**AC servo motor, 100 W, with holding brake and encoder**

**Who needs it**
Builders of small machines use it to drive ball screws, belts and small gearheads. An automation supplier sells it with its own drives, through distributors who also handle repairs. Some axes are vertical and must not drop when power fails.

**Performance**
- 0.32 Nm continuous at 3,000 rpm; 0.95 Nm peak; 5,000 rpm at most
- Shaft load: 68 N across at mid-length, 58 N along it
- Power off: hold 0.32 Nm
- Brake releases on 24 V, also at 10% below
- Position: 10,000 counts a turn

**Must fit**
- Flange 42 mm square; pilot 22 h7, 2 mm high; four M3 screws on a 48 mm circle, fitted from behind with a straight key
- Shaft 8 h6, 24 mm long from the flange face, 3 mm key, M3 thread in its end
- 200 V class drive; Mini-Universal MATE-N-LOK plugs: four-way power, two-way brake, six-way encoder

**Size and mass**
- At most 105 mm behind the flange face, free leads apart
- At most 38 mm from shaft centre on the side where the leads leave, free leads apart
- At most 0.65 kg

**Environment and service**
- IP65, except at the shaft opening and plugs
- Full rating in 40 °C air, on a 200 x 200 mm aluminium plate
- A pull or twist on a lead must not reach its electrical joints
- A distributor can change the encoder lead without setting the encoder again

**Volume and making**
60,000 a year. We are a motor maker with winding, machining, grinding, gear cutting and board assembly. Regular suppliers cover castings of all kinds, plastics, rubber, pressings, powder metal, extrusions, forgings and sheet metal.

## Design

**What the ratings ask for**

0.32 Nm at 3,000 rpm is 100 W. The 68 N side load acts 12 mm ahead of the flange. With bearing centres 4.5 and 50.5 mm behind it, the front bearing carries 68 x 62.5 / 46 = 92 N and the rear one 24 N. The brake has to hold 0.32 Nm with its lining at its worst, not at its catalogue friction.

**Fitting motor, brake and encoder behind a 42 mm flange**

| Choice | Taken | Alternative, and why it loses |
|---|---|---|
| Body | Extruded frame between two cast brackets | One cast can: 1° of draft over 55.5 mm takes 1 mm from a 2 mm wall. Bare laminations as the body: 59 joints to seal for IP65 |
| Poles, with 12 slots | 10 | 8: winding factor 0.866 against 0.933, so about 16% more copper loss in the same gap field |
| Brake position | In a cup in the rear bracket | Behind a flat bracket on the same frame: 10.6 mm longer, 108.2 where 105 is allowed, with the encoder further out on the shaft |
| Brake lining | Two rubbing faces | One face: 80 N x 0.25 x 11 mm = 0.22 Nm, about two thirds of what is needed |
| Position sensing | Optical disc | Magnetic: the sensor would sit 4 mm behind a brake magnet of 390 ampere-turns |

The body keeps the flange's outline, with a 3.1 mm radius flute at each corner. An M3 head, 5.5 mm across, and a straight key pass along it.

**Torque from a 30 mm core**

Sixty 0.5 mm laminations make the core. At a gap radius of 9.7 mm, 0.32 Nm is a shear of 0.32 / (2π x 0.0097² x 0.03) = 18 kPa, and the peak is 54 kPa. Each tooth has 72 turns of 0.30 mm wire, 0.352 mm over the enamel. They fill 7.0 of 10.5 mm², or 67%. A phase has 5.5 ohms. At an estimated 1.0 A the copper loses 3 x 1.0² x 5.5 = 16.5 W cold. At 5,000 rpm the winding generates 0.32 x 524 / (√3 x 1.0) = 97 V between lines, well inside the drive's 200 V.

The core is 38.08 mm in a 38.00 mm bore, and is shrunk in. Potting resin fills the slots and carries heat from the end turns to the frame.

Twenty magnets sit in two rows on ten-sided yokes. Twelve slots and ten poles cog every 6°, so the rows are turned 3° apart to cancel it. A 0.1 mm stainless sleeve holds the magnets, with 0.325 mm of running gap over it. The yokes are 0.007 to 0.025 mm tight on the shaft and carry the torque.

**Shaft and bearings**

The weakest loaded section is the snap ring's groove, 7.6 mm across and up to 13.6 mm from the side load. Bending there is 68 x 13.6 / 43 = 22 MPa, and peak torque adds 11 MPa of shear. Even with a notch factor of 3 on both, they combine to √(66² + 3 x 33²) = 87 MPa, where C45 bears about 250 MPa in rotating bending.

A 698 bearing in front is fixed. A rearward push of 58 N goes through the snap ring and the bearing into a screwed plate, 19 N to each of three M2 screws. The 696 behind floats against a wave washer, so the shaft can grow.

**A brake that holds with a worn lining**

Six springs of 3.8 N/mm, compressed 3.5 mm, give 80 N. On two faces at 11 mm mean radius they hold 0.70 Nm at a friction of 0.4, and 0.44 Nm at 0.25. For a hanging axis 63 N would be too little: at 0.25 it holds 0.35 Nm, and the springs' tolerance and the lining's wear can use up the 8% above 0.32. With springs 10% weak and 0.05 mm of lining gone, the 80 N become 71 N, which still hold 0.39 Nm.

The coil lies in a pocket 12 mm deep and takes 24 / 90 = 0.27 A. Hot and at 21.6 V its 1,450 turns should pull about 120 N, an estimate still to be tested. A pocket 8 mm deep would give about 95 N, too little to lift these springs once wear has widened the gap.

The air gap is collar length less disc and armature: 4.45 - 2.2 - 2.1 = 0.15 mm. These parts are therefore ground or faced to thickness.

**Keeping heat and dust off the encoder**

The disc's 625 lines, interpolated fourfold, give 2,500 pulses and 10,000 edges a turn. The encoder base stands on feet 1.8 mm off the brake. A small lip seal in it stops lining dust. The base's own screws lie in slots of ±5°, so the head is set to the poles before the cover goes on.

**Sealing and leads**

Each bracket's spigot has a 1 mm O-ring in a 0.8 mm deep space. Cover and hood stand on feet, so their 1.25 mm gaskets are squeezed to 1.0 mm and no further.

A ferrule crimped on each lead bears on the hood or the lead plate, which take pull and twist. Phase wires, earth and brake wires share the 8 mm power lead. The brake plugs in under the hood, and the earth lug has its own screw in the frame. The encoder lead's inner plug passes an 8.4 x 5.4 mm port under the lead plate.

**Materials and processes at 60,000 a year**

| Pieces | Material | Process |
|---|---|---|
| Front and rear brackets | Aluminium A380 | Die cast with 0.4 mm stock; fits turned |
| Frame | 6063-T6 | Extruded, anodised, bored, milled |
| Laminations | M400-50A | Progressive die, 3.6 million a year |
| Shaft | C45 | Turned, milled, ground |
| Yokes, brake hub, brake body | Sintered steel | Pressed; yokes reamed, body's fits machined |
| Bearing plate, end plate, armature | DC01 | Stamped; the two brake plates ground |
| Balance rings; disc hub; collars | Brass C360; 6061-T6; 11SMnPb30 | Turned from bar |
| Magnet sleeve | Stainless 304 | Cut from tube |
| Friction disc | Bakelite | Hot pressed, faced, broached |
| Brake springs | Spring steel | Coiled |
| Insulators, cover, ridge, lead plate, hood | PBT-GF30 V0 | Injection moulded |
| Encoder base, dust ring | PPS-GF40 | Injection moulded |
| Gaskets; grommet | NBR | Moulded; die cut |
| Slot liners, label | PET | Die cut |
| Four boards | FR4 | Etched, assembled |

Bearings, magnets, wire, resin, optical parts, seals, connectors and screws are bought.

**Assembly and service**

1. Wind the core, shrink it into the frame, solder the phase wires and pot.
2. Build and balance the rotor; fix it in the front bracket.
3. Add frame and rear bracket. Four M3 x 65 bolts reach 6 mm into the front flange.
4. Fit the hub, then the finished brake, and plug it in through the frame's window.
5. Fit the encoder and set it while it is lit.
6. Close cover, hood and lead plate.

A loop of wire behind the main board lets the cover come away far enough to unplug the encoder lead. The encoder's setting is not touched.

**Check against the brief**

| Target | Verdict |
|---|---|
| 0.32 and 0.95 Nm, 3,000 and 5,000 rpm | To be tested |
| 68 N across, 58 N along | Shaft met: 87 MPa at the notch, against about 250 MPa; bearing life to be tested |
| Hold 0.32 Nm | To be tested: a calculated 0.44 Nm at friction 0.25, and 0.39 Nm with weak springs and a worn lining |
| Release at 21.6 V | To be tested |
| 10,000 counts | Met |
| Flange, shaft, plugs, screws from behind | Met: 42 mm flange, 22 h7 pilot 2 mm high, four 3.4 mm holes on 48 mm; 8 h6 shaft 24 mm long, 3 mm key, M3; four-, two- and six-way plugs; 5.5 mm screw heads in 6.2 mm flutes |
| 105 mm behind flange | Met: 97.6 mm over the screw heads |
| 38 mm on the lead side | Met: 34 mm |
| 0.65 kg | Estimated 0.58 kg; to be weighed |
| IP65; pull and twist on leads | To be tested |
| Full rating at 40 °C | To be tested; frame estimated at 80 °C |
| Encoder lead change | Met |

Weak spots:
- On a plate of about 100 x 80 mm the frame may reach 115 °C. That is above the leads' 105 °C rating, and leaves the class B slot liners no margin. The motor's data sheet therefore requires the drive to stop it, on a signal from the main board's thermistor, before the leads get that hot, which costs torque on small plates. The thermistor sits behind the brake, so the reading at which to stop must still be found by measuring the leads, before release.
- The braked shaft can turn about 0.65° each way.
- The coil lifts the armature only up to a gap of about 0.2 mm, so the lining may lose 0.05 mm. The brake is for holding, not stopping. Yet if power fails while a vertical axis moves, it may have to catch the load. How many such stops the lining allows must be found by test before release, and put in the data sheet.
- The power lead is soldered and potted in, and can't be changed.
- The output has no oil seal, so an oil-filled gearbox needs its own.

design.py (build123d, millimetres) builds the pieces and their assembly, and ends with product, the parts list, where each made piece names the folder of its shop programs. Part 1 of 3:

FILE: design.py
"""AC servo motor, 42 mm flange, 0.32 Nm at 3000 rpm, with holding brake and optical encoder.

Round pieces have z along the shaft, toward the rear, and y up. A station (S_...) is a distance behind the flange face.
"""

from math import cos, hypot, radians, sin, tan

from build123d import *


# Flange and shaft end: 22 h7 pilot, four 3.4 holes on PCD 48, 8 h6 shaft with a DIN 6885 key
FLANGE, FLANGE_R, FLANGE_T, FLANGE_EDGE, FLANGE_DRAFT = 42, 3.5, 7, 0.4, 1.5
HALF = FLANGE / 2
PILOT_D, PILOT_H, PILOT_DISH_D, PILOT_DISH = 22, 2, 18, 0.25
MOUNT_R, MOUNT_D = 24, 3.4
RECESS_R, RECESS_DEPTH = 21.5, 2
SHAFT_D, SHAFT_OUT, SHAFT_HOLE_D = 8, 24, 8.8
KEY_W, KEY_L, KEYWAY_W, KEYWAY_L, KEYWAY_DEPTH = 3, 12.5, 2.98, 14, 1.8  # keyway 3 P9
TIP_THREAD, TIP_DRILL = 6, 8.5

# Body outline, shared by frame, rear bracket and cover
LOBE, LOBE_R, FLUTE_BLEND, FLUTE_R = 14.2, 1.2, 3, 3.1  # about each mounting hole, the flute clears an ISO 4762 M3 head on an ISO 7092 washer
RIB_PITCH, RIB_DEPTH, RIB_COUNT = 0.7, 0.08, 37
LINE_PITCH, LINE_DEPTH, LINE_COUNT, GROOVE_HALF = 2.8, 0.08, 9, 0.32
BOLT_R, TIE_ANGLE, BOLT_HOLE_D = 21.6, 32, 3.2
COVER_SCREW_ANGLE = 58.2
HEAD_ROOM_R, SPOT_DEPTH, TIE_L, TIE_WASHER = 3, 5, 65, (3.1, 5.6, 1)
S_FRAME, S_JOINT, S_BRACKET_BACK, S_COVER_BACK = FLANGE_T, 62.5, 70, 95.5  # the bracket's rim reaches back to meet cover screws of 30
FRAME_L, REAR_T = S_JOINT - S_FRAME, S_BRACKET_BACK - S_JOINT

# Casting, moulding and fits
STOCK, DRAFT_OUT, DRAFT_IN, DRAFT, ROOT_R = 0.4, 1.3, 5, 0.6, 0.5
LEAD_IN, PRESS, SHRINK_FIT, SLIP = 0.3, 0.025, 0.08, 0.03
TAP_DRILL = {2: 1.6, 2.5: 2.05, 3: 2.5}
PITCH = {2: 0.4, 2.5: 0.45, 3: 0.5}

# Frame bore, spigots and their O-rings
BORE_D, NECK_D, SPIGOT_L = 38, 37.6, 3.2
ORING_D, ORING_CORD, GROOVE_W, GROOVE_DEPTH, GROOVE_LAND = 36, 1, 1.3, 0.8, 0.7
WINDOW_W, WINDOW_L, WINDOW_R, WINDOW_EDGE, S_WINDOW = 9.6, 7, 2.5, 0.4, 55.5

# Bearings 698 and 696: bore, outside, width, inner ring's outside
FRONT_BEARING, REAR_BEARING = (8, 19, 6, 11.5), (6, 15, 5, 8.9)
S_FRONT_BEARING, S_REAR_BEARING = 1.5, 48
S_PLATE = S_FRONT_BEARING + FRONT_BEARING[2]
S_PLATE_FACE = S_PLATE - 0.2  # the narrowest outer ring of ISO 492, 5.88, still stands proud of the bracket, so that the plate clamps it
PLATE_T, PLATE_D, PLATE_BORE, PLATE_SCREW_R, PLATE_SCREW_ANGLE, PLATE_TAP, PLATE_DRILL = 0.91, 30, 16, 12.3, 30, 4.7, 5.4
SNAP_T, SNAP_GROOVE_D, SNAP_GROOVE_W, SNAP_ROOM_D, S_SNAP_ROOM = 0.8, 7.6, 0.9, 15.5, 0.2  # DIN 471, 8 x 0.8
S_SNAP = S_FRONT_BEARING - SNAP_T  # the groove's play lies under the bearing
FRONT_BOSS_R, FRONT_POCKET_R, FRONT_FLOOR = 11.8, 16.4, 2.6
WAVE_T, WAVE_BORE = 0.6, 11.5
S_WAVE = S_REAR_BEARING + REAR_BEARING[2]

# Stator: twelve slots, needle wound and potted
# 72 turns of 0.30 wire (0.352 over grade 2 enamel) fill 67% of a coil side's 10.5 mm2; a phase has 5.5 ohm, and 0.32 Nm at 1.0 A costs 16 W cold, 22 W hot
SLOTS, SHEET_T, SHEETS, S_CORE = 12, 0.5, 60, 15.5
SLOT_HALF = 180 / SLOTS
CORE_L = SHEET_T * SHEETS
S_CORE_MIDDLE, S_CORE_BACK = S_CORE + CORE_L / 2, S_CORE + CORE_L
STATOR_BORE, TOOTH_W, TOOTH_NECK, TOOTH_TIP, SLOT_FLOOR, SLOT_MOUTH, WELD_NOTCH_R = 19.7, 2.6, 10.75, 10.25, 17.2, 1.4, 0.5
CAP_T, CAP_D, CAP_H, CAP_SHOULDER_R, PEG_R, PEG_D, PEG_H, PEG_ANGLE = 1.5, 37.3, 4.3, 0.6, 17.9, 1.2, 0.7, 30
TURNS, WIRE_D, PAIR_OHMS = 72, 0.3, 2.75
LINER_T, COIL_IN, COIL_OUT, NEEDLE_GAP = 0.2, 11.05, 16.9, 0.9
LINER_LIP, LINER_L = 0.8, CORE_L + 2 * CAP_T
TAIL_R, TAIL_D, TAIL_SLOT_R, TAIL_PAD_R, TAIL_HOLE_D, PHASE_HOLE_D = 16.4, 0.4, 15.9, 14.5, 0.8, 0.9
RING_D, RING_BORE, RING_T, PHASE_PAD_R, PHASE_ANGLES = 37, 20.6, 1, 11.6, (68, 90, 112)
S_RING = S_CORE_BACK + CAP_H
S_RESIN, S_RESIN_BACK, RESIN_GAP = 10.5, S_RING + RING_T + 1, 0.02

# Rotor: ten poles in two rows, turned by half a cogging period
POLES, ROW_SKEW, ROW_L = 10, 3, CORE_L / 2
SEAT_D, COLLAR_D, YOKE_AF = 9, 10.5, 14.6
MAGNET_W, MAGNET_T, MAGNET_EDGE = 4.7, 2.1, 1.55
SLEEVE_D, SLEEVE_T = 19.05, 0.1
BALANCE_D, BALANCE_T, BALANCE_BORE = 18, 2, SEAT_D - 0.01  # tighter than the yokes, as brass grows more than the shaft
HUB_SEAT_D, TAIL_END_D, TAIL_LEAD_IN, TAIL_FLAT, TAIL_FLAT_L, CENTRE_D = 6, 5, 0.8, 0.3, 3.4, 2.8

# Rear bracket's cup
S_CUP, CUP_FLOOR_T, CUP_IN_R, CUP_OUT_R, CUP_DRAFT, REAR_BOSS_R, REAR_LIP_D = 53, 2, 16.8, 18.8, 1.5, 9.3, 11.5
WIRE_NOTCH_W, WIRE_NOTCH_Y, S_WIRE_NOTCH = 11, 10.3, 58.8
POST_W, POST_TAP, POST_DRILL = 4, 5.7, 6.5
SOCKET_WAY_R, SOCKET_WAY_ARC, SOCKET_WAY_W, S_SOCKET_WAY = 16.95, 10, 6.35, S_WIRE_NOTCH - 0.5

# Holding brake
# 80 N of springs on two faces of 11 mm mean radius hold 0.70 Nm at the lining's friction of 0.4, and 0.44 Nm at 0.25; hot and on 21.6 V the coil pulls 120 N, and lifts up to a gap of 0.2
BRAKE_D, BRAKE_BACK_D, BRAKE_L, BRAKE_SEAT_L, BRAKE_BORE = 34, 34.2, 15, 9.5, 6.4
POLE_IN_R, POLE_OUT_R, POCKET_DEPTH, COIL_SUNK, BRAKE_OHMS = 8, 12.2, 12, 0.4, 90
COLLAR_R, COLLAR_ANGLE, POST_R, POST_ANGLE, SPRING_R, SPRING_ANGLES = 14.2, 45, 15, 15, 14.4, (68, 112)
BRAKE_PLATE_D, END_PLATE_T, LINING_T, ARMATURE_T, AIR_GAP = 32.8, 1.4, 2.2, 2.1, 0.15  # plates, disc and collars are machined to thickness
LINING_D, LINING_BORE, LINING_RELIEF, LINING_BOSS_D, LINING_BOSS_L = 24, 20, 0.3, 19.4, 1.2
HUB_AF, HUB_CORNER_D, HUB_T, HUB_LEAD_IN, HUB_PLAY, GUIDE_PLAY = 12, 15.6, 3.4, 0.5, 0.06, 0.15  # the braked shaft has 0.35 degrees each way in the disc
SPACER_D, SPACER_L = 3.4, LINING_T + ARMATURE_T + AIR_GAP
SPRING_D, SPRING_WIRE, SPRING_L, SPRING_FREE, SPRING_COILS, SPRING_POCKET_D = 2.6, 0.45, 7, 10.5, 11, 2.8
M2_HOLE_D, SINK_D, SUNK_HEAD_D, SUNK_HEAD_H = 2.2, 4.2, 3.8, 1.2  # ISO 7046 M2 head
S_END_PLATE = 55.4
S_SUNK_HEAD = S_END_PLATE + (SINK_D - 2) / 2 - SUNK_HEAD_H
S_LINING = S_END_PLATE + END_PLATE_T
S_ARMATURE = S_LINING + LINING_T
S_BRAKE = S_LINING + SPACER_L
S_BRAKE_BACK = S_BRAKE + BRAKE_L
BRAKE_BOARD_W, BRAKE_BOARD_T, BRAKE_BOARD_Y, BRAKE_TAIL_X, LEAD_GROOVE_W, LEAD_GROOVE_Y = 4.8, 0.8, 12.3, 1.1, 5, 14.2
BRAKE_SOCKET, BRAKE_SOCKET_WALL, BRAKE_PITCH = (4.2, 3.2, 3.4), 0.45, 1.25
S_BRAKE_BOARD, S_BRAKE_SOCKET, S_BRAKE_TAILS = 55, 57, S_BRAKE + 5

# Encoder
BASE_D, BASE_T, BASE_RIM_H, HEAT_GAP, PHASING = 33.8, 1.4, 1, 1.8, 5  # the head turns 5 degrees each way in its slots
BASE_PILOT_D, BASE_PILOT_L, SHAFT_SEAL = 11.6, 1.2, (TAIL_END_D, 9, 2)
PILLAR_R, PILLAR_ANGLES, PILLAR_D, PILLAR_PILOT_L, TAPPING_HOLE_D = 14.55, (130, 320), 4.5, 6.5, 2.4
DUST_R, DUST_BAY_R, DUST_WALL, DUST_H, DUST_KEY_W, DUST_KEY_Y = 12.2, 15.9, 0.9, 8.2, 1.2, 14
TRACK_R, SENSOR_ANGLE, SENSOR_W, SENSOR_T, MASK_T = 9.3, 246, 3, 0.9, 0.3
DETECTOR_T, DETECTOR_R, DETECTOR_ARC, DETECTOR_PEGS, DETECTOR_PEG_D, DETECTOR_HOLE_D = 0.8, (6.4, 14.6), (187, 263), ((8.4, 201), (12.7, 254)), 1.4, 1.9
HEADER_R, HEADER_ANGLE, HEADER_PINS, HEADER_PITCH, HEADER_HOLE_D = 12.6, 211, 8, 1.27, 0.65
HEADER_W, HEADER_PIN, HEADER_H, HEADER_PIN_H, HEADER_SOCKET_H = 2.1, 0.4, 2.5, 6.5, 4.3
DISC_D, DISC_BORE, DISC_T, DISC_GAP, DISC_HUB_D, DISC_FLANGE_D, DISC_FLANGE_T, DISC_HUB_L = 22, 11, 0.7, 0.25, 10.5, 12.6, 0.9, 5.4
SET_SCREW_L, SET_SCREW_Z, SET_SCREW_ANGLES = 3, 3.6, (0, 90)
MAIN_D, MAIN_T, KEY_NOTCH_R, KEY_NOTCH_W = 33.4, 1, 12.8, 5
LED_D, LED_H, LED_FLANGE, LED_PITCH, LED_HOLE_D = 4.7, 4.7, 0.6, 2.54, 0.8  # TO-46
LED_WASHER_D, LED_WASHER_T, LED_WASHER_HOLE_D = 5.6, 0.1, 0.5
SOCKET, SOCKET_WALL, SOCKET_Y = (9.5, 4, 4.2), 0.6, 9.5  # JST GH, five ways
S_BASE = S_BRAKE_BACK + HEAT_GAP
S_DETECTOR = S_BASE + BASE_T
S_SENSOR = S_DETECTOR + DETECTOR_T
S_DISC = S_SENSOR + SENSOR_T + MASK_T + DISC_GAP
S_DISC_HUB = S_DISC - DISC_FLANGE_T
S_SHAFT_END = S_DISC_HUB + DISC_HUB_L
S_MAIN = S_DETECTOR + DUST_H

# Encoder cover, its ridge and the lead plate
GASKET_T, GASKET_GAP, GASKET_LIP, GASKET_LIP_ARC, FOOT_R = 1.25, 1, 1.6, 30, 2.3  # squeezed 20% when the cover stands on its feet
S_COVER = S_BRACKET_BACK + GASKET_GAP
COVER_L, COVER_WALL, COVER_IN_R, COVER_HOLE_D, NOTCH_L = S_COVER_BACK - S_COVER, 1.8, 19.3, 2.7, 2.2
RIDGE_W, RIDGE_FRONT_Y, RIDGE_BACK_Y, SLOPE, SLOPE_L = 25, 26.3, 26.7, 35, 10.5
RIDGE_WALL, RIDGE_FRONT_WALL, SLOPE_WALL, LIP_W, LIP_L = 1.7, 3.5, 3.8, 21, 18
WIRE_WINDOW, WIRE_WINDOW_AT, LEAD_PILOT_D, LEAD_PILOT_L, LEAD_BOSS_D = 9, 15.9, 1.85, 5.6, 4.6
LEAD_PLATE_T, LEAD_PLATE_TOP, LEAD_AT, LEAD_SCREW_X = 3, 8.6, 4.4, 8.5
ENCODER_LEAD_D = 5
LEAD_PORT, GROMMET, GROMMET_SEAT, GROMMET_SQUEEZE = (8.4, 5.4, 1.5), (9.8, 6.8, 2.2), 1.6, 0.4  # the board's plug passes the port
LABEL_L, LABEL_H, LABEL_T, S_LABEL = 21.6, 26.5, 0.2, 84

# Hood over the power lead
S_HOOD, S_HOOD_SCREW, S_HOOD_TOP_BACK, S_HOOD_BACK = 40, 51.3, 56.5, 66
HOOD_W, HOOD_TOP_W, HOOD_H, HOOD_BACK_H, HOOD_WALL, HOOD_SEAT = 26, 20.6, 13, 5, 1.6, 1
HOOD_SCREW_X, SLOT_W, SLOT_X, SLOT_Z, SLOT_WALL = 8, 5.2, 5.7, 4.7, 1.2
POWER_LEAD_D, LEAD_Z, ARCH_R = 8, 5.9, 4.35
HOOD_GASKET_T, HOOD_FOOT_D, BUSH_R, BUSH_L, BUSH_SQUEEZE = 1.25, 4.2, 5.4, 3, 0.3  # squeezed 20% when the hood stands on its feet
POWER_FERRULE, ENCODER_FERRULE = (POWER_LEAD_D, 8.9, 5), (ENCODER_LEAD_D, 6.2, 2)  # bore, across flats, length
FERRULE_FLANGE, ANCHOR_T, WINDOW_LINING, WINDOW_LINING_H = (10.6, 1.5), 1.2, 0.85, 2
S_FERRULE = S_HOOD + HOOD_WALL + BUSH_L + 0.1 + ANCHOR_T
EARTH_X, S_EARTH, LUG_T, LUG_L, LUG_TURN = 7.6, 58.5, 0.8, 7.2, 8
EARTH_WASHER = (2.7, 5.5, 0.4)  # DIN 6798 A
S_HOOD_RIB, HOOD_RIB_T = 61.6, 1  # seals ahead of the frame's rear joint
PLUG_PITCH, PLUG_L = 4.14, 24  # Mini-Universal MATE-N-LOK

LOW = (Align.CENTER, Align.CENTER, Align.MIN)
HIGH = (Align.CENTER, Align.CENTER, Align.MAX)


def polar(r, angle):
    return (r * cos(radians(angle)), r * sin(radians(angle)))


def ring_of(r, count, first):
    return [polar(r, first + k * 360 / count) for k in range(count)]


def slant(length, angle):
    return length * tan(radians(angle))


TIE_HOLES, COVER_HOLES = ring_of(BOLT_R, 4, TIE_ANGLE), ring_of(BOLT_R, 4, COVER_SCREW_ANGLE)
COVER_CORES = ring_of(BOLT_R, 4, 90 - COVER_SCREW_ANGLE)
MOUNT_HOLES, RECESSES = ring_of(MOUNT_R, 4, 45), ring_of(RECESS_R, 4, 45)
PLATE_HOLES = ring_of(PLATE_SCREW_R, 3, PLATE_SCREW_ANGLE)
COLLAR_HOLES, POST_HOLES = ring_of(COLLAR_R, 3, COLLAR_ANGLE), ring_of(POST_R, 3, POST_ANGLE)
SPRING_HOLES = [p for first in SPRING_ANGLES for p in ring_of(SPRING_R, 3, first)]
PHASE_PADS, TAIL_PADS = [polar(PHASE_PAD_R, angle) for angle in PHASE_ANGLES], ring_of(TAIL_PAD_R, SLOTS, 0)
PILLARS = [polar(PILLAR_R, angle) for angle in PILLAR_ANGLES]
BRAKE_TAILS = [(side * BRAKE_TAIL_X, S_BRAKE_TAILS - S_BRAKE_BOARD) for side in (-1, 1)]


def beside(r, angle, across):
    """The point at radius r on that ray, moved square to it."""
    return (r * cos(radians(angle)) - across * sin(radians(angle)), r * sin(radians(angle)) + across * cos(radians(angle)))


HEADER_HOLES = [beside(HEADER_R, HEADER_ANGLE, (k - (HEADER_PINS - 1) / 2) * HEADER_PITCH) for k in range(HEADER_PINS)]
PROGRAM_HOLES, PROGRAM_HOLE_D = [(-9.5, 2 * k - 1.5) for k in range(3)], 0.7
LED_HOLES = [beside(TRACK_R, SENSOR_ANGLE, side * LED_PITCH / 2) for side in (-1, 1)]


# ---------------------------------------------------------------- shared sketches

def outline(points, plane=Plane.XY):
    with BuildSketch(plane) as sketch:
        with BuildLine():
            Polyline(*points, close=True)
        make_face()
    return sketch.sketch


def half_section(points):
    """Radius and height pairs, to revolve about z."""
    return outline(points, Plane.XZ)


def ring_section(bore, outside, length, edge=LEAD_IN):
    r, R = bore / 2, outside / 2
    return half_section([(r + edge, 0), (R - edge, 0), (R, edge), (R, length - edge), (R - edge, length), (r + edge, length), (r, length - edge), (r, edge)])


def roots(part, *heights):
    """The inside corners that lie at these heights."""
    return [e for e in part.edges() if any(abs((e @ 0).Z - z) + abs((e @ 0.5).Z - z) < 0.01 for z in heights) and e.is_interior]


def drilling(thread, tapped, drilled):
    """A blind tapped hole that runs down from z = 0, with its mouth chamfer and the drill's point."""
    r, core = thread / 2, TAP_DRILL[thread] / 2
    with BuildPart() as hole:
        revolve(half_section([(0, 0), (r + 0.15, 0), (r, -0.15), (r, -tapped), (core, -tapped), (core, -drilled), (0, -drilled - slant(core, 20))]))
    return hole.part


def body_outline(z=0):
    """A square with a round flute in each corner, which leaves room for the mounting screws."""
    with BuildSketch(Plane.XY.offset(z)) as sketch:
        RectangleRounded(FLANGE, 2 * LOBE, LOBE_R)
        RectangleRounded(2 * LOBE, FLANGE, LOBE_R)
        Rectangle(2 * MOUNT_HOLES[0][0], 2 * MOUNT_HOLES[0][1])
        with PolarLocations(MOUNT_R, 4, 45):
            Circle(FLUTE_R, mode=Mode.SUBTRACT)
        fillet([v for v in sketch.vertices() if abs(min(abs(v.X), abs(v.Y)) - LOBE) < 0.01 and max(abs(v.X), abs(v.Y)) < HALF - LOBE_R - 0.1], FLUTE_BLEND)
    return sketch.sketch


def drafted(section, length, angle):
    """An extrusion that narrows from its foot."""
    with BuildPart() as body:
        extrude(section, amount=length)
        draft(body.faces().filter_by(Plane.XY, reverse=True), Plane.XY.offset(section.center().Z), angle)
    return body.part


def corner_rooms(hole, radius, z=0):
    """The room round a hole in each of the four corners, open to the outside."""
    x, y = hole
    side = 5 * radius
    with BuildSketch(Plane.XY.offset(z)) as sketch:
        for turn in range(0, 360, 90):
            with Locations(Rot(0, 0, turn) * Pos(x - radius + side / 2, y - radius + side / 2)):
                RectangleRounded(side, side, radius)
    return sketch.sketch


def head_rooms(z=0):
    return corner_rooms(TIE_HOLES[0], HEAD_ROOM_R, z)


def cover_feet():
    with BuildSketch() as sketch:
        add(body_outline())
        add(corner_rooms(COVER_HOLES[0], FOOT_R), mode=Mode.INTERSECT)
    return sketch.sketch


def cover_room(z=0):
    with BuildSketch(Plane.XY.offset(z)) as sketch:
        Circle(COVER_IN_R)
        with Locations(*TIE_HOLES):
            Circle(HEAD_ROOM_R + 1.35, mode=Mode.SUBTRACT)
        with Locations(*COVER_HOLES):
            Circle(FOOT_R + 1.3, mode=Mode.SUBTRACT)
        with PolarLocations(COVER_IN_R, 4, 45):
            Rectangle(2, 6, mode=Mode.SUBTRACT)
        fillet([v for v in sketch.vertices() if hypot(v.X, v.Y) > 18], 0.6)
    return sketch.sketch


def arch(radius, y):
    """A round-topped door about the power lead, in the hood's frame, facing the front."""
    foot = radius + slant(LEAD_Z, 1)
    with BuildSketch(Plane.XZ.offset(-y)) as sketch:
        with BuildLine():
            Polyline((-radius, LEAD_Z), (-foot, 0), (foot, 0), (radius, LEAD_Z))
            ThreePointArc((radius, LEAD_Z), (0, LEAD_Z + radius), (-radius, LEAD_Z))
        make_face()
    return sketch.sketch


# ---------------------------------------------------------------- housing

def front_casting():
    """The front bracket as it leaves the die, which parts at the flange's front edge."""
    top = FLANGE_T + SPIGOT_L
    seat = FRONT_BEARING[1] / 2 - STOCK
    with BuildPart() as casting:
        with BuildSketch(Plane.XY.offset(-STOCK)):
            RectangleRounded(FLANGE, FLANGE, FLANGE_R)
        extrude(amount=FLANGE_T + 2 * STOCK, taper=FLANGE_DRAFT)
        for end in (0, -1):
            chamfer(casting.faces().sort_by(Axis.Z)[end].edges(), FLANGE_EDGE + STOCK)
        revolve(half_section([(0, 0), (PILOT_D / 2 + 0.6, 0), (PILOT_D / 2 + STOCK, -PILOT_H - STOCK), (0, -PILOT_H - STOCK)]))
        revolve(half_section([(0, FLANGE_T), (NECK_D / 2 + 0.6, FLANGE_T), (NECK_D / 2 + STOCK, top + STOCK), (0, top + STOCK)]))
        revolve(half_section([(0, S_PLATE + STOCK), (FRONT_POCKET_R, S_PLATE + STOCK), (FRONT_POCKET_R + 0.3, top + STOCK), (0, top + STOCK)]), mode=Mode.SUBTRACT)
        # three pockets between the screw ribs
        with BuildSketch(Plane.XY.offset(S_PLATE + STOCK)) as pockets:
            Circle(FRONT_POCKET_R)
            Circle(FRONT_BOSS_R, mode=Mode.SUBTRACT)
            with PolarLocations(FRONT_POCKET_R - 2, 3, PLATE_SCREW_ANGLE):
                Rectangle(8, POST_W, mode=Mode.SUBTRACT)
            fillet(pockets.vertices(), 1.5)
        extrude(amount=FRONT_FLOOR - S_PLATE - STOCK, taper=DRAFT_IN, mode=Mode.SUBTRACT)
        revolve(half_section([(0, -PILOT_H - STOCK), (SHAFT_HOLE_D / 2 - 0.7, -PILOT_H - STOCK), (SHAFT_HOLE_D / 2 - STOCK, S_SNAP_ROOM + STOCK), (SNAP_ROOM_D / 2 - 0.6, S_SNAP_ROOM + STOCK),
                              (SNAP_ROOM_D / 2 - STOCK, S_FRONT_BEARING + STOCK), (seat - STOCK, S_FRONT_BEARING + STOCK), (seat, S_PLATE + STOCK), (0, S_PLATE + STOCK)]), mode=Mode.SUBTRACT)
        fillet(roots(casting, -STOCK, S_SNAP_ROOM + STOCK, S_FRONT_BEARING + STOCK, FRONT_FLOOR, FLANGE_T + STOCK), ROOT_R)
    return casting.part


def spigot(radius, way):
    """The turned outside of a spigot, from its shoulder at z = 0, with the O-ring's groove."""
    floor = radius + SLIP / 2 - GROOVE_DEPTH
    steps = [(radius, 0), (radius, GROOVE_LAND), (floor, GROOVE_LAND), (floor, GROOVE_LAND + GROOVE_W), (radius, GROOVE_LAND + GROOVE_W), (radius, SPIGOT_L - LEAD_IN), (radius - LEAD_IN, SPIGOT_L)]
    return [(r, way * z) for r, z in steps]


def make_front_bracket():
    pilot, seat, far = PILOT_D / 2 - 0.005, FRONT_BEARING[1] / 2, FLANGE
    with BuildPart() as bracket:
        add(front_casting())
        # turned from the front: flange face, pilot, dish, shaft hole
        revolve(half_section([(far, 0), (pilot, 0), (pilot, 0.5 - PILOT_H), (pilot - 0.5, -PILOT_H), (PILOT_DISH_D / 2 + PILOT_DISH, -PILOT_H), (PILOT_DISH_D / 2, PILOT_DISH - PILOT_H),
                              (SHAFT_HOLE_D / 2, PILOT_DISH - PILOT_H), (SHAFT_HOLE_D / 2, 1), (0, 1), (0, -5), (far, -5)]), mode=Mode.SUBTRACT)
        # turned from the rear: joint face, spigot, plate face, bearing seat
        revolve(half_section([(far, FLANGE_T), *[(r, FLANGE_T + z) for r, z in spigot((NECK_D - SLIP) / 2, 1)], (FRONT_POCKET_R + STOCK, FLANGE_T + SPIGOT_L), (FRONT_POCKET_R + STOCK, S_PLATE_FACE),
                              (seat + LEAD_IN, S_PLATE_FACE), (seat, S_PLATE_FACE - LEAD_IN), (seat, S_FRONT_BEARING), (SNAP_ROOM_D / 2, S_FRONT_BEARING), (SNAP_ROOM_D / 2, S_SNAP_ROOM), (0, S_SNAP_ROOM), (0, 15), (far, 15)]), mode=Mode.SUBTRACT)
        with Locations(*MOUNT_HOLES):
            Hole(MOUNT_D / 2)
        with Locations(*RECESSES):
            Hole(MOUNT_D / 2, RECESS_DEPTH)
        with Locations(*TIE_HOLES):
            Hole(3 / 2)
            Cone(MOUNT_D / 2, 3 / 2, MOUNT_D / 2 - 3 / 2, align=LOW, mode=Mode.SUBTRACT)
        with Locations(*[(x, y, S_PLATE_FACE) for x, y in PLATE_HOLES]):
            add(drilling(2, PLATE_TAP, PLATE_DRILL), mode=Mode.SUBTRACT)
    return bracket.part


def frame_section():
    """The extrusion's outside: fine ribs on both sides, faint lines above and below."""
    with BuildSketch() as section:
        add(body_outline())
        for side in (-1, 1):
            with Locations((side * HALF, 0)), GridLocations(0, RIB_PITCH, 1, RIB_COUNT):
                Polygon((-RIB_DEPTH, 0), (0, -GROOVE_HALF), (RIB_DEPTH, 0), (0, GROOVE_HALF), align=None, mode=Mode.SUBTRACT)
            with Locations((0, side * HALF)), GridLocations(LINE_PITCH, 0, LINE_COUNT, 1):
                Polygon((0, -LINE_DEPTH), (GROOVE_HALF, 0), (0, LINE_DEPTH), (-GROOVE_HALF, 0), align=None, mode=Mode.SUBTRACT)
        with Locations(*TIE_HOLES, *COVER_HOLES):
            Circle(BOLT_HOLE_D / 2, mode=Mode.SUBTRACT)
    return section.sketch


def frame_bore():
    neck, bore, step = NECK_D / 2, BORE_D / 2, S_CORE - S_FRAME
    return [(neck + LEAD_IN, 0), (neck, 2 * LEAD_IN), (neck, step - LEAD_IN), (bore, step), (bore, FRAME_L - 2 * LEAD_IN), (bore + LEAD_IN, FRAME_L)]


def frame_window(more=0):
    with BuildSketch() as sketch:
        RectangleRounded(WINDOW_W + 2 * more, WINDOW_L + 2 * more, WINDOW_R + more)
    return sketch.sketch


def make_frame():
    with BuildPart() as frame:
        extrude(frame_section(), amount=FRAME_L)
        # bored from the rear; the core stops on the step
        revolve(half_section([(0, 0), *frame_bore(), (0, FRAME_L)]), mode=Mode.SUBTRACT)
        # under the hood: wire window, two M2 for the hood, M2.5 for the earth lug
        with BuildSketch(Plane.XZ.offset(-HALF)):
            with Locations((0, S_WINDOW - S_FRAME)):
                add(frame_window())
            with Locations((0, S_HOOD_SCREW - S_FRAME)), GridLocations(2 * HOOD_SCREW_X, 0, 2, 1):
                Circle(2 / 2)
            with Locations((EARTH_X, S_EARTH - S_FRAME)):
                Circle(2.5 / 2)
        extrude(amount=6, mode=Mode.SUBTRACT)
        extrude(Pos(0, HALF, S_WINDOW - S_FRAME) * Rot(90, 0, 0) * frame_window(WINDOW_EDGE), amount=2 * WINDOW_EDGE, taper=45, mode=Mode.SUBTRACT)
    return frame.part


def wire_notch():
    with BuildPart() as notch:
        with BuildSketch(Plane.XY.offset(S_CUP - S_JOINT - 1)):
            with Locations((0, WIRE_NOTCH_Y + 6)):
                RectangleRounded(WIRE_NOTCH_W, 12, 1.5)
        extrude(amount=S_WIRE_NOTCH - S_CUP + 1, taper=DRAFT_IN - 1)
    return notch.part


def rear_casting():
    """The rear bracket as it leaves the die, which parts at the joint face (z = 0); its cup houses the brake."""
    cup, floor, post = S_CUP - S_JOINT, S_CUP + CUP_FLOOR_T - S_JOINT, S_BRAKE - S_JOINT + STOCK
    nose, lip, seat = S_REAR_BEARING - S_JOINT - STOCK, S_WAVE + WAVE_T - S_JOINT - STOCK, REAR_BEARING[1] / 2 - STOCK
    with BuildPart() as casting:
        add(drafted(body_outline(-STOCK), REAR_T + 2 * STOCK, DRAFT_OUT))
        extrude(head_rooms(REAR_T - SPOT_DEPTH), amount=SPOT_DEPTH + STOCK, taper=-CUP_DRAFT, mode=Mode.SUBTRACT)
        revolve(half_section([(0, 0), (BORE_D / 2 + 0.6, 0), (BORE_D / 2 + STOCK, -SPIGOT_L), (CUP_OUT_R - 0.1, -SPIGOT_L - 0.7), (CUP_OUT_R - 0.35, cup + 0.6), (CUP_OUT_R - 0.95, cup),
                              (REAR_BOSS_R + 0.9, cup), (REAR_BOSS_R + 0.25, cup - 0.6), (REAR_BOSS_R, nose), (0, nose)]))
        revolve(half_section([(0, post), (CUP_IN_R, post), (CUP_IN_R + 0.1, REAR_T + STOCK), (0, REAR_T + STOCK)]), mode=Mode.SUBTRACT)
        with BuildSketch(Plane.XY.offset(post)) as room:
            Circle(CUP_IN_R)
            with PolarLocations(POST_R + POST_W / 2, 3, POST_ANGLE):
                SlotOverall(2 * POST_W, POST_W, mode=Mode.SUBTRACT)
            fillet([v for v in room.vertices() if hypot(v.X, v.Y) > 16], 0.8)
        extrude(amount=floor - post, taper=CUP_DRAFT, mode=Mode.SUBTRACT)
        revolve(half_section([(0, nose), (seat, nose), (seat - STOCK, lip), (REAR_LIP_D / 2 - STOCK, lip), (REAR_LIP_D / 2 - 0.6, floor), (0, floor)]), mode=Mode.SUBTRACT)
        fillet(roots(casting, -STOCK, lip, floor), ROOT_R)
        add(wire_notch(), mode=Mode.SUBTRACT)
    return casting.part


def make_rear_bracket():
    nose, lip, seat, far = S_REAR_BEARING - S_JOINT, S_WAVE + WAVE_T - S_JOINT, REAR_BEARING[1] / 2 + 0.005, FLANGE
    post, brake = S_BRAKE - S_JOINT, BRAKE_D / 2
    with BuildPart() as bracket:
        add(rear_casting())
        # turned from the front: joint face, spigot, bearing seat
        revolve(half_section([(far, 0), *spigot((BORE_D - SLIP) / 2, -1), (BORE_D / 2 - LEAD_IN - SLIP / 2, nose), (seat + LEAD_IN, nose), (seat, nose + LEAD_IN), (seat, lip),
                              (REAR_LIP_D / 2, lip), (REAR_LIP_D / 2, post), (0, post), (0, -20), (far, -20)]), mode=Mode.SUBTRACT)
        # turned from the rear: gasket face and brake seat
        revolve(half_section([(far, REAR_T), (brake + LEAD_IN, REAR_T), (brake, REAR_T - LEAD_IN), (brake, post), (0, post), (0, 10), (far, 10)]), mode=Mode.SUBTRACT)
        # a milled way lets the brake's socket past the cup's cast wall, into the wire notch
        with BuildSketch(Plane.XY.offset(post)):
            SlotArc(Edge.make_circle(SOCKET_WAY_R - SOCKET_WAY_W / 2, start_angle=90 - SOCKET_WAY_ARC, end_angle=90 + SOCKET_WAY_ARC), SOCKET_WAY_W)
        extrude(amount=S_SOCKET_WAY - S_BRAKE, mode=Mode.SUBTRACT)
        with Locations(*TIE_HOLES):
            Hole(BOLT_HOLE_D / 2)
        with Locations(*COVER_HOLES):
            Hole(2.5 / 2)
        with Locations(*[(x, y, post) for x, y in POST_HOLES]):
            add(drilling(2, POST_TAP, POST_DRILL), mode=Mode.SUBTRACT)
    return bracket.part


# ---------------------------------------------------------------- stator

def on_slot_side(x, gap):
    """How far from a tooth's middle a point lies that keeps this gap from the middle of the slot."""
    return slant(x, SLOT_HALF) - gap / cos(radians(SLOT_HALF))


def slot_points(mouth=SLOT_MOUTH):
    """One slot, about the ray at SLOT_HALF."""
    inside = STATOR_BORE / 2 - 1
    half = [(inside, on_slot_side(inside, mouth / 2)), (TOOTH_TIP, on_slot_side(TOOTH_TIP, mouth / 2)), (TOOTH_NECK, TOOTH_W / 2), (SLOT_FLOOR, TOOTH_W / 2)]
    return [*half, (SLOT_FLOOR, on_slot_side(SLOT_FLOOR, 0)), *[beside(x, 2 * SLOT_HALF, -y) for x, y in reversed(half)]]


def core_outline(diameter, bore=STATOR_BORE):
    with BuildSketch() as sketch:
        Circle(diameter / 2)
        Circle(bore / 2, mode=Mode.SUBTRACT)
        with PolarLocations(0, SLOTS):
            Polygon(*slot_points(), align=None, mode=Mode.SUBTRACT)
    return sketch.sketch


def make_lamination():
    with BuildPart() as sheet:
        extrude(core_outline(BORE_D + SHRINK_FIT), amount=SHEET_T)
        with PolarLocations(BORE_D / 2, SLOTS):
            Hole(WELD_NOTCH_R)
    return sheet.part


def insulator_body():
    guard = COIL_IN - 0.1 - (STATOR_BORE / 2 + 0.3)
    with BuildPart() as cap:
        extrude(core_outline(CAP_D, STATOR_BORE + 0.4), amount=CAP_T)
        with BuildSketch(Plane.XY.offset(CAP_T)):
            Circle(CAP_D / 2)
            RegularPolygon(SLOT_FLOOR, SLOTS, major_radius=False, rotation=SLOT_HALF, mode=Mode.SUBTRACT)
            with PolarLocations(COIL_IN - 0.1 - guard / 2, SLOTS):
                Rectangle(guard, TOOTH_W)
        extrude(amount=CAP_H - CAP_T)
        with Locations((0, 0, CAP_H)), PolarLocations(PEG_R, 3, PEG_ANGLE):
            Cylinder(PEG_D / 2, PEG_H, align=LOW)
    return cap.part


def make_insulator():
    """The teeth's round shoulders lead the liners in, and spare the wire a sharp bend."""
    with BuildPart() as shoulders:
        with BuildSketch(Plane.YZ.offset(COIL_IN - 0.1)):
            with Locations((0, CAP_T)):
                Rectangle(TOOTH_W, CAP_SHOULDER_R, align=(Align.CENTER, Align.MAX))
                RectangleRounded(TOOTH_W, CAP_T, CAP_SHOULDER_R, align=(Align.CENTER, Align.MAX), mode=Mode.SUBTRACT)
        extrude(amount=SLOT_FLOOR - COIL_IN + 0.1)
    with BuildPart() as cap:
        add(insulator_body())
        with PolarLocations(0, SLOTS):
            add(shoulders.part, mode=Mode.SUBTRACT)
    return cap.part


def liner_folds():
    """Half of the liner's outside: lip behind the tooth's tip, neck, corner, middle of the slot's floor."""
    _, tip, neck, corner, middle = [Vector(p) for p in slot_points()[:5]]
    return [tuple(p)[:2] for p in (neck + (tip - neck).normalized() * LINER_LIP, neck, corner, middle)]


def liner_section():
    half = liner_folds()
    with BuildSketch() as sketch:
        with BuildLine():
            FilletPolyline(*half, *[beside(x, 2 * SLOT_HALF, -y) for x, y in half[-2::-1]], radius=2 * LINER_T)
            offset(amount=LINER_T, side=Side.LEFT)
        make_face()
    return sketch.sketch


def make_slot_liner():
    with BuildPart() as liner:
        extrude(liner_section(), amount=LINER_L, dir=(0, 0, 1))
    return liner.part


def coil_body(more=0):
    """The turns round the tooth on +x, as one solid."""
    with BuildPart() as coil:
        for x in (COIL_IN - more, COIL_OUT + more):
            with BuildSketch(Plane.YZ.offset(x)):
                half = on_slot_side(x, NEEDLE_GAP / 2 - more)
                build = half - TOOTH_W / 2 - LINER_T
                RectangleRounded(2 * half, LINER_L + 2 * (build + more), build)
        loft()
    return coil.part


def coil_tail():
    """Rises through a slot in the ring's rim, and is folded down onto its pad."""
    top = CORE_L / 2 + CAP_H + RING_T + TAIL_D / 2
    with BuildPart() as tail:
        with BuildLine(Plane.XZ):
            FilletPolyline((TAIL_R, LINER_L / 2 + 1), (TAIL_R, top), (TAIL_PAD_R - 0.6, top), radius=TAIL_D)
        with BuildSketch(Plane.XY.offset(LINER_L / 2 + 1)):
            with Locations((TAIL_R, 0)):
                Circle(TAIL_D / 2)
        sweep()
    return tail.part


def make_coil():
    """Two neighbouring teeth, wound from one wire in opposite senses; z = 0 at the core's middle."""
    with BuildPart() as coil:
        with PolarLocations(0, 2, 0, 4 * SLOT_HALF):
            add(coil_body())
            Box(FLANGE, TOOTH_W + 2 * LINER_T, LINER_L, align=(Align.MIN, Align.CENTER, Align.CENTER), mode=Mode.SUBTRACT)
            add(coil_tail())
        with Locations(Rot(0, 0, SLOT_HALF) * Pos(TAIL_R, 0, LINER_L / 2 + 0.5) * Rot(90, 0, 0)):  # the wire crosses from tooth to tooth
            Cylinder(TAIL_D / 2, 2 * NEEDLE_GAP)
    return coil.part


def ring_outline():
    """The slots take the tails from the side, and three of them the insulator's pegs."""
    with BuildSketch() as sketch:
        Circle(RING_D / 2)
        Circle(RING_BORE / 2, mode=Mode.SUBTRACT)
        with PolarLocations(TAIL_SLOT_R + 3, SLOTS):
            SlotOverall(6, PEG_D + 0.1, mode=Mode.SUBTRACT)
    return sketch.sketch


def make_connection_ring():
    with BuildPart() as board:
        extrude(ring_outline(), amount=RING_T)
        with Locations(*TAIL_PADS):
            Hole(TAIL_HOLE_D / 2)
        with Locations(*PHASE_PADS):
            Hole(PHASE_HOLE_D / 2)
    return board.part


def resin_wedge():
    """What fills a slot's mouth, the room behind the liner's lips and the needle's lane."""
    _, tip, neck = slot_points()[:3]
    bore, face, liner = STATOR_BORE / 2 + 0.1, COIL_IN - RESIN_GAP, neck[1] + LINER_T + 0.05
    half = [(bore, on_slot_side(bore, SLOT_MOUTH / 2)), tip, (tip[0] + LINER_T, tip[1] + LINER_T / 2), (face - LINER_T / 2, liner), (face, liner),
            *[(x, on_slot_side(x, NEEDLE_GAP / 2 - 2 * RESIN_GAP)) for x in (face, COIL_OUT - 0.1)]]
    return outline([*half, *[beside(x, 2 * SLOT_HALF, -y) for x, y in reversed(half)]])


def make_potting():
    """Poured under vacuum in the frame, round a mandrel. It shuts the slots, buries end turns, ring and joints, and leads their heat to the frame; z = 0 at the core's middle."""
    bore, end, ring = STATOR_BORE / 2, LINER_L / 2, S_RING - S_CORE_MIDDLE
    with BuildPart() as resin:
        for d, z0, z1 in ((NECK_D, S_RESIN - S_CORE_MIDDLE, -end), (BORE_D, end, S_RESIN_BACK - S_CORE_MIDDLE)):
            revolve(half_section([(bore, z0), (d / 2, z0), (d / 2, z1), (bore, z1)]))
        with PolarLocations(0, SLOTS):
            add(coil_body(RESIN_GAP), mode=Mode.SUBTRACT)
        with Locations(Pos(0, 0, CORE_L / 2), Pos(0, 0, -CORE_L / 2) * Rot(180, 0, 0)):
            add(insulator_body(), mode=Mode.SUBTRACT)
        with BuildSketch():
            with PolarLocations(0, SLOTS):
                add(resin_wedge())
        extrude(amount=end + 0.1, both=True)
        extrude(Pos(0, 0, ring) * ring_outline(), amount=RING_T, mode=Mode.SUBTRACT)
        # the rooms of the tails, the crossing wires and the three phase wires
        with Locations((0, 0, LINER_L / 2 + 1)), PolarLocations(TAIL_R, SLOTS):
            Box(TAIL_D + 0.1, TAIL_D + 0.1, CAP_H - CAP_T + RING_T - 0.9, align=LOW, mode=Mode.SUBTRACT)
        with Locations((0, 0, ring + RING_T)), PolarLocations(TAIL_R + TAIL_D / 2 + 0.05, SLOTS):
            Box(TAIL_R - TAIL_PAD_R + 0.9, TAIL_D + 0.1, TAIL_D + 0.05, align=(Align.MAX, Align.CENTER, Align.MIN), mode=Mode.SUBTRACT)
        with Locations((0, 0, LINER_L / 2 + 0.5)), PolarLocations(TAIL_R, SLOTS // 2, SLOT_HALF):
            Box(TAIL_D + 0.1, 2 * NEEDLE_GAP, TAIL_D + 0.1, mode=Mode.SUBTRACT)
        with Locations(*[(x, y, ring + RING_T) for x, y in PHASE_PADS]):
            Cylinder(PHASE_HOLE_D, 2, align=LOW, mode=Mode.SUBTRACT)
    return resin.part


# ---------------------------------------------------------------- rotor

def shaft_steps():
    """Diameter and end station of each length of the shaft, from the tip."""
    return [(SHAFT_D - 0.005, S_SNAP), (SHAFT_D + 0.005, S_PLATE), (COLLAR_D, S_CORE - BALANCE_T), (SEAT_D + PRESS, S_REAR_BEARING),
            (REAR_BEARING[0] + 0.005, S_END_PLATE), (HUB_SEAT_D - SLIP, S_END_PLATE + HUB_T + 0.5), (TAIL_END_D - 0.01, S_SHAFT_END)]


def make_shaft():
    (d0, s0), (d1, s1), (d2, s2), (d3, s3), (d4, s4), (d5, s5), (d6, s6) = [(d / 2, s) for d, s in shaft_steps()]
    tip, groove = -SHAFT_OUT, SNAP_GROOVE_D / 2
    with BuildPart() as shaft:
        revolve(half_section([(0, tip), (d0 - 0.5, tip), (d0, tip + 0.5), (d0, s0), (groove, s0), (groove, s0 + SNAP_GROOVE_W), (d1, s0 + SNAP_GROOVE_W), (d1, s1), (d2, s1), (d2, s2), (d3, s2),
                              (d3, s3 - 0.4), (d3 - 0.4, s3), (d4, s3), (d4, s4), (d5, s4), (d5, s5 - 0.5), (d6, s5), (d6, s6 - TAIL_LEAD_IN), (d6 - LEAD_IN, s6), (0, s6)]))
        with BuildSketch(Plane.XZ.offset(KEYWAY_DEPTH - SHAFT_D / 2)):
            with Locations((0, tip)):
                SlotOverall(2 * KEYWAY_L, KEYWAY_W, rotation=90)
        extrude(amount=-KEY_W, mode=Mode.SUBTRACT)
        with Locations((0, TAIL_END_D / 2, s4)):  # the brake hub's flat
            Box(HUB_SEAT_D, 1, s5 - s4, align=(Align.CENTER, Align.MIN, Align.MIN), mode=Mode.SUBTRACT)
        with Locations((0, TAIL_END_D / 2 - TAIL_FLAT, s6)):  # the flat that clocks the disc's hub to the poles
            Box(TAIL_END_D, 1, TAIL_FLAT_L, align=(Align.CENTER, Align.MIN, Align.MAX), mode=Mode.SUBTRACT)
        with Locations(Pos(0, 0, tip) * Rot(180, 0, 0)):
            add(drilling(3, TIP_THREAD, TIP_DRILL), mode=Mode.SUBTRACT)
        with Locations((0, 0, s6)):  # centre for turning and grinding
            Cone(0, CENTRE_D / 2, CENTRE_D / 2, align=HIGH, mode=Mode.SUBTRACT)
    return shaft.part


def make_key():
    with BuildPart() as key:
        with BuildSketch():
            SlotOverall(KEY_L, KEY_W, rotation=90)
        extrude(amount=KEY_W)
        chamfer(key.faces().sort_by(Axis.Z)[-1].edges(), 0.2)
    return key.part


def make_rotor_yoke():  # its press fit carries the motor's torque
    with BuildPart() as yoke:
        with BuildSketch():
            RegularPolygon(YOKE_AF / 2, POLES, major_radius=False, rotation=180 / POLES)
        extrude(amount=ROW_L)
        Hole(SEAT_D / 2)
        chamfer(yoke.edges().filter_by(GeomType.CIRCLE), LEAD_IN)
    return yoke.part


def make_magnet():  # a loaf, thin at its edges against cogging
    base, edge = YOKE_AF / 2, MAGNET_W / 2
    with BuildPart() as magnet:
        with BuildSketch():
            with BuildLine():
                Polyline((base + MAGNET_EDGE, edge), (base, edge), (base, -edge), (base + MAGNET_EDGE, -edge))
                ThreePointArc((base + MAGNET_EDGE, -edge), (base + MAGNET_T, 0), (base + MAGNET_EDGE, edge))
            make_face()
        extrude(amount=ROW_L, dir=(0, 0, 1))
    return magnet.part


def make_tube(bore, outside, length):
    with BuildPart() as tube:
        Cylinder(outside / 2, length, align=LOW)
        Hole(bore / 2)
    return tube.part


def make_magnet_sleeve():
    return make_tube(SLEEVE_D - 2 * SLEEVE_T, SLEEVE_D, CORE_L)


def make_balance_ring():
    with BuildPart() as ring:
        revolve(ring_section(BALANCE_BORE, BALANCE_D, BALANCE_T))
    return ring.part


def make_bearing_plate():
    with BuildPart() as plate:
        Cylinder(PLATE_D / 2, PLATE_T, align=LOW)
        Hole(PLATE_BORE / 2)
        with Locations(*PLATE_HOLES):
            Hole(M2_HOLE_D / 2)
    return plate.part


# ---------------------------------------------------------------- brake

def coil_pocket():
    with BuildSketch() as sketch:
        Circle(POLE_OUT_R)
        with Locations((0, LEAD_GROOVE_Y)):
            RectangleRounded(LEAD_GROOVE_W, LEAD_GROOVE_W, 0.8, align=(Align.CENTER, Align.MAX))
        Circle(POLE_IN_R, mode=Mode.SUBTRACT)
    return sketch.sketch


def brake_outside():
    seat = (BRAKE_D - SLIP) / 2
    return [(seat - LEAD_IN, 0), (seat, LEAD_IN), (seat, BRAKE_SEAT_L), (BRAKE_BACK_D / 2, BRAKE_SEAT_L + LEAD_IN)]


def encoder_seat():
    r, floor = BASE_PILOT_D / 2, BRAKE_L - BASE_PILOT_L
    return [(r + LEAD_IN, BRAKE_L), (r, BRAKE_L - LEAD_IN), (r, floor), (BRAKE_BORE / 2, floor)]


def make_brake_body():
    with BuildPart() as body:
        revolve(half_section([(BRAKE_BORE / 2, 0), *brake_outside(), (BRAKE_BACK_D / 2, BRAKE_L), *encoder_seat()]))
        extrude(coil_pocket(), amount=POCKET_DEPTH, mode=Mode.SUBTRACT)
        with Locations(*SPRING_HOLES):
            Hole(SPRING_POCKET_D / 2, SPRING_L - AIR_GAP)
        with Locations(*COLLAR_HOLES):
            Hole(2 / 2)
        with Locations(*POST_HOLES):
            Hole(M2_HOLE_D / 2)
    return body.part


def make_brake_coil():
    with BuildPart() as coil:
        revolve(ring_section(2 * POLE_IN_R + 0.2, 2 * POLE_OUT_R - 0.2, POCKET_DEPTH - COIL_SUNK))
        with Locations(*[Pos(x, POLE_OUT_R - 0.5, S_BRAKE_TAILS - S_BRAKE - COIL_SUNK) * Rot(-90, 0, 0) for x, _ in BRAKE_TAILS]):
            Cylinder(TAIL_D / 2, BRAKE_BOARD_T + 1, align=LOW)
    return coil.part


def make_brake_board():
    """Potted with the coil, it reaches forward through the plates' notches and carries the brake's socket under the frame's window."""
    with BuildPart() as board:
        Box(BRAKE_BOARD_W, S_BRAKE + POCKET_DEPTH - S_BRAKE_BOARD, BRAKE_BOARD_T, align=(Align.CENTER, Align.MIN, Align.MIN))
        with Locations(*BRAKE_TAILS):
            Hole(TAIL_HOLE_D / 2)
    return board.part


def make_brake_socket():
    (w, depth, h), wall = BRAKE_SOCKET, BRAKE_SOCKET_WALL
    with BuildPart() as socket:
        Box(w, depth, h, align=LOW)
        with Locations((0, 0, wall)):
            Box(w - 2 * wall, depth - 2 * wall, h, align=LOW, mode=Mode.SUBTRACT)
        with Locations((0, -depth / 2, h / 2)):  # window for the plug's catch
            Box(1.8, depth, 1.4, mode=Mode.SUBTRACT)
    return socket.part

def make_brake_lead_plug():
    (w, depth, h), wall = BRAKE_SOCKET, BRAKE_SOCKET_WALL
    front = wall + 0.05 - depth / 2
    with BuildPart() as plug:
        with Locations((0, 0, wall)):
            Box(w - 2 * wall - 0.1, -2 * front, h + 1 - wall, align=LOW)
        extrude(outline([(front, h / 2 - 0.6), (front, h / 2 + 0.65), (front - wall, h / 2 + 0.65), (front - wall, h / 2 + 0.4)], Plane.YZ), amount=0.8, both=True)
    return plug.part


def brake_plate(bore, guided):
    """Armature and end plate: notches clear the bracket's posts and the brake's board, which rests on the end plate; the armature's others ride on the collars."""
    notches = [(POST_R, POST_ANGLE, POST_W + 1)] + [(COLLAR_R, COLLAR_ANGLE, SPACER_D + GUIDE_PLAY)] * guided
    with BuildSketch() as sketch:
        Circle(BRAKE_PLATE_D / 2)
        for r, first, width in notches:
            with PolarLocations(r + 2, 3, first):
                SlotCenterToCenter(4, width, mode=Mode.SUBTRACT)
        with Locations((0, BRAKE_BOARD_Y - 0.3 * guided)):
            RectangleRounded(BRAKE_BOARD_W + 1.4, 8, 0.7, align=(Align.CENTER, Align.MIN), mode=Mode.SUBTRACT)
        fillet([v for v in sketch.vertices() if hypot(v.X, v.Y) > BRAKE_PLATE_D / 2 - 0.01 and abs(v.Y) > 0.01], 0.8)
        Circle(bore / 2, mode=Mode.SUBTRACT)
    return sketch.sketch


def make_armature():
    with BuildPart() as armature:
        extrude(brake_plate(BRAKE_BORE, True), amount=ARMATURE_T)
    return armature.part


def make_brake_end_plate():
    with BuildPart() as plate:
        extrude(brake_plate(LINING_BORE, False), amount=END_PLATE_T)
        with Locations(*[Pos(x, y) * Rot(180, 0, 0) for x, y in COLLAR_HOLES]):
            CounterSinkHole(M2_HOLE_D / 2, SINK_D / 2, counter_sink_angle=90)
    return plate.part


def make_brake_collar():
    return make_tube(M2_HOLE_D, SPACER_D, SPACER_L)


def make_brake_spring():
    return make_tube(SPRING_D - 2 * SPRING_WIRE, SPRING_D, SPRING_L)


def hub_square(less=0):
    with BuildSketch() as sketch:
        Rectangle(HUB_AF - 2 * less, HUB_AF - 2 * less)
        Circle(HUB_CORNER_D / 2 - less, mode=Mode.INTERSECT)
    return sketch.sketch


def make_brake_hub():
    with BuildPart() as hub:
        extrude(hub_square(), amount=HUB_T - HUB_LEAD_IN)
        extrude(Pos(0, 0, HUB_T - HUB_LEAD_IN) * hub_square(0.15), amount=HUB_LEAD_IN, taper=45)
        with BuildSketch():
            Circle(HUB_SEAT_D / 2)
            with Locations((0, TAIL_END_D / 2 + SLIP)):
                Rectangle(HUB_SEAT_D, 1, align=(Align.CENTER, Align.MIN), mode=Mode.SUBTRACT)
        extrude(amount=HUB_T, mode=Mode.SUBTRACT)
    return hub.part


def disc_hole(stock=0):
    """A square whose cut corners clear the hub's."""
    side, corner = HUB_AF + HUB_PLAY - 2 * stock, HUB_CORNER_D + 0.4 - 2 * stock
    with BuildSketch() as sketch:
        Rectangle(side, side)
        Rectangle(corner, corner, rotation=45, mode=Mode.INTERSECT)
    return sketch.sketch


def friction_disc(stock=0):
    """Only its rim rubs. A boss reaches into the end plate's bore, so that the hub's flats drive it over 2.4 mm."""
    r, R, web, boss = LINING_BORE / 2, LINING_D / 2, LINING_T - LINING_RELIEF, LINING_BOSS_D / 2
    with BuildPart() as disc:
        revolve(half_section([(0, -LINING_BOSS_L), (boss - 0.2, -LINING_BOSS_L), (boss, -stock), (R, -stock), (R, LINING_T + stock), (r + stock, LINING_T + stock), (r - LINING_RELIEF, web), (0, web)]))
        extrude(disc_hole(stock), amount=2 * LINING_T, both=True, mode=Mode.SUBTRACT)
        extrude(Pos(0, 0, -LINING_BOSS_L) * disc_hole(-LEAD_IN), amount=LEAD_IN + stock, taper=45, mode=Mode.SUBTRACT)
    return disc.part


def make_friction_disc():
    return friction_disc()


# ---------------------------------------------------------------- encoder

def phasing_slots(width):
    with BuildSketch() as sketch:
        with PolarLocations(0, 3, COLLAR_ANGLE):
            SlotArc(Edge.make_circle(COLLAR_R, start_angle=-PHASING, end_angle=PHASING), width)
    return sketch.sketch


def make_encoder_base():
    """Stands off the brake on three feet, against its heat, and holds the seal against its dust. Its own screws lie in slots outside the dust ring:
    with the encoder lit and the rotor held on a pole, the whole head is turned on its pilot to the pole tracks' edge, and locked."""
    bore, pilot, seal, R = TAIL_END_D / 2 + 0.3, BASE_PILOT_D / 2 - 0.025, SHAFT_SEAL[1] / 2, BASE_D / 2
    end, rim = 0.2 - HEAT_GAP - BASE_PILOT_L, DUST_R - DUST_WALL - 0.05
    seat = end + SHAFT_SEAL[2] + 0.2
    with BuildPart() as base:
        revolve(half_section([(bore, seat), (seal, seat), (seal, end + 0.2), (seal + 0.2, end), (pilot - 0.2, end), (pilot, end + 0.2), (pilot, 0), (R, 0), (R, BASE_T), (bore, BASE_T)]))
        extrude(phasing_slots(M2_HOLE_D + 2.4), amount=-HEAT_GAP)
        extrude(phasing_slots(M2_HOLE_D), amount=BASE_T + HEAT_GAP, both=True, mode=Mode.SUBTRACT)
        with BuildSketch(Plane.XY.offset(BASE_T)):  # a rim centres the dust ring, and a fork clocks it
            Circle(rim)
            Circle(rim - DUST_WALL, mode=Mode.SUBTRACT)
            Rectangle(R, R, align=(Align.MAX, Align.MAX), mode=Mode.SUBTRACT)
            with Locations((0, DUST_KEY_Y)), GridLocations(DUST_KEY_W + 1.1, 0, 2, 1):
                Rectangle(1, DUST_KEY_Y - DUST_R - 0.2, align=(Align.CENTER, Align.MAX))
        extrude(amount=BASE_RIM_H)
        with BuildSketch(Plane.XY.offset(BASE_T)):  # room for the header's solder joints
            with PolarLocations(HEADER_R, 1, HEADER_ANGLE):
                SlotCenterToCenter((HEADER_PINS - 1) * HEADER_PITCH, 1.8, rotation=90)
        extrude(amount=-0.55, mode=Mode.SUBTRACT)
        with Locations(*[(*polar(*peg), BASE_T) for peg in DETECTOR_PEGS]):
            Cylinder(DETECTOR_PEG_D / 2, DETECTOR_T, align=LOW)
        with Locations(*[(x, y, BASE_T) for x, y in PILLARS]):
            Cone(PILLAR_D / 2, PILLAR_D / 2 - slant(DUST_H, DRAFT), DUST_H, align=LOW)
            with Locations((0, 0, DUST_H)):
                Hole(LEAD_PILOT_D / 2, PILLAR_PILOT_L)
    return base.part


def make_shaft_seal():
    """Its lip faces the brake, and is drawn a tenth into the shaft."""
    r, R, width = SHAFT_SEAL[0] / 2 - 0.1, SHAFT_SEAL[1] / 2 + 0.04, SHAFT_SEAL[2]
    with BuildPart() as seal:
        revolve(half_section([(r + 0.3, 0), (r + 0.7, 0.2), (r + 0.9, width - 0.7), (R - 0.7, width - 0.7), (R - 0.7, 0), (R, 0), (R, width - 0.2), (R - 0.2, width), (r + 0.5, width), (r, 0.4)]))
    return seal.part


def make_detector_board():
    """Lies loosely on its pegs, so that a microscope can set the mask on its radius from the base's pilot before the board is bonded."""
    first, last = DETECTOR_ARC
    with BuildPart() as board:
        with BuildSketch():
            Circle(DETECTOR_R[1])
            Circle(DETECTOR_R[0], mode=Mode.SUBTRACT)
            Polygon((0, 0), polar(FLANGE, first), polar(FLANGE, last), align=None, mode=Mode.INTERSECT)
        extrude(amount=DETECTOR_T)
        with Locations(*HEADER_HOLES):
            Hole(HEADER_HOLE_D / 2)
        with Locations(*[polar(*peg) for peg in DETECTOR_PEGS]):
            Hole(DETECTOR_HOLE_D / 2)
    return board.part


def dust_outline(less=0):
    """Close round the disc, with a bay for the detector board."""
    with BuildSketch() as sketch:
        Circle(DUST_BAY_R - less)
        with Locations((-less, -less)):
            Rectangle(FLANGE, FLANGE, align=(Align.MAX, Align.MAX), mode=Mode.INTERSECT)
        Circle(DUST_R - less)
        fillet([v for v in sketch.vertices() if hypot(v.X, v.Y) > DUST_R + 1], 1.2 - less)
    return sketch.sketch


def make_dust_ring():
    """Shields the disc and holds the emitter over its track; the main board shuts it and holds it down."""
    holder, holder_top = S_DISC + DISC_T + 0.5 - S_DETECTOR, DUST_H - LED_FLANGE - LED_WASHER_T
    with BuildPart() as ring:
        extrude(dust_outline(), amount=DUST_H, taper=DRAFT)
        with Locations((0, DUST_KEY_Y)):
            Box(DUST_KEY_W, DUST_KEY_Y - DUST_R + DUST_WALL / 2, 2 * BASE_RIM_H, align=(Align.CENTER, Align.MAX, Align.MIN))
        extrude(dust_outline(DUST_WALL), amount=DUST_H, taper=DRAFT, mode=Mode.SUBTRACT)
        with BuildSketch(Plane.XY.offset(holder)):
            with PolarLocations(TRACK_R, 1, SENSOR_ANGLE):
                Circle(LED_D / 2 + DUST_WALL)
                Rectangle(DUST_BAY_R - TRACK_R - DUST_WALL / 2, 2, align=(Align.MIN, Align.CENTER))
        extrude(amount=holder_top - holder, taper=-DRAFT)
        with Locations(polar(TRACK_R, SENSOR_ANGLE)):
            Hole(LED_D / 2 + 0.05)
    return ring.part
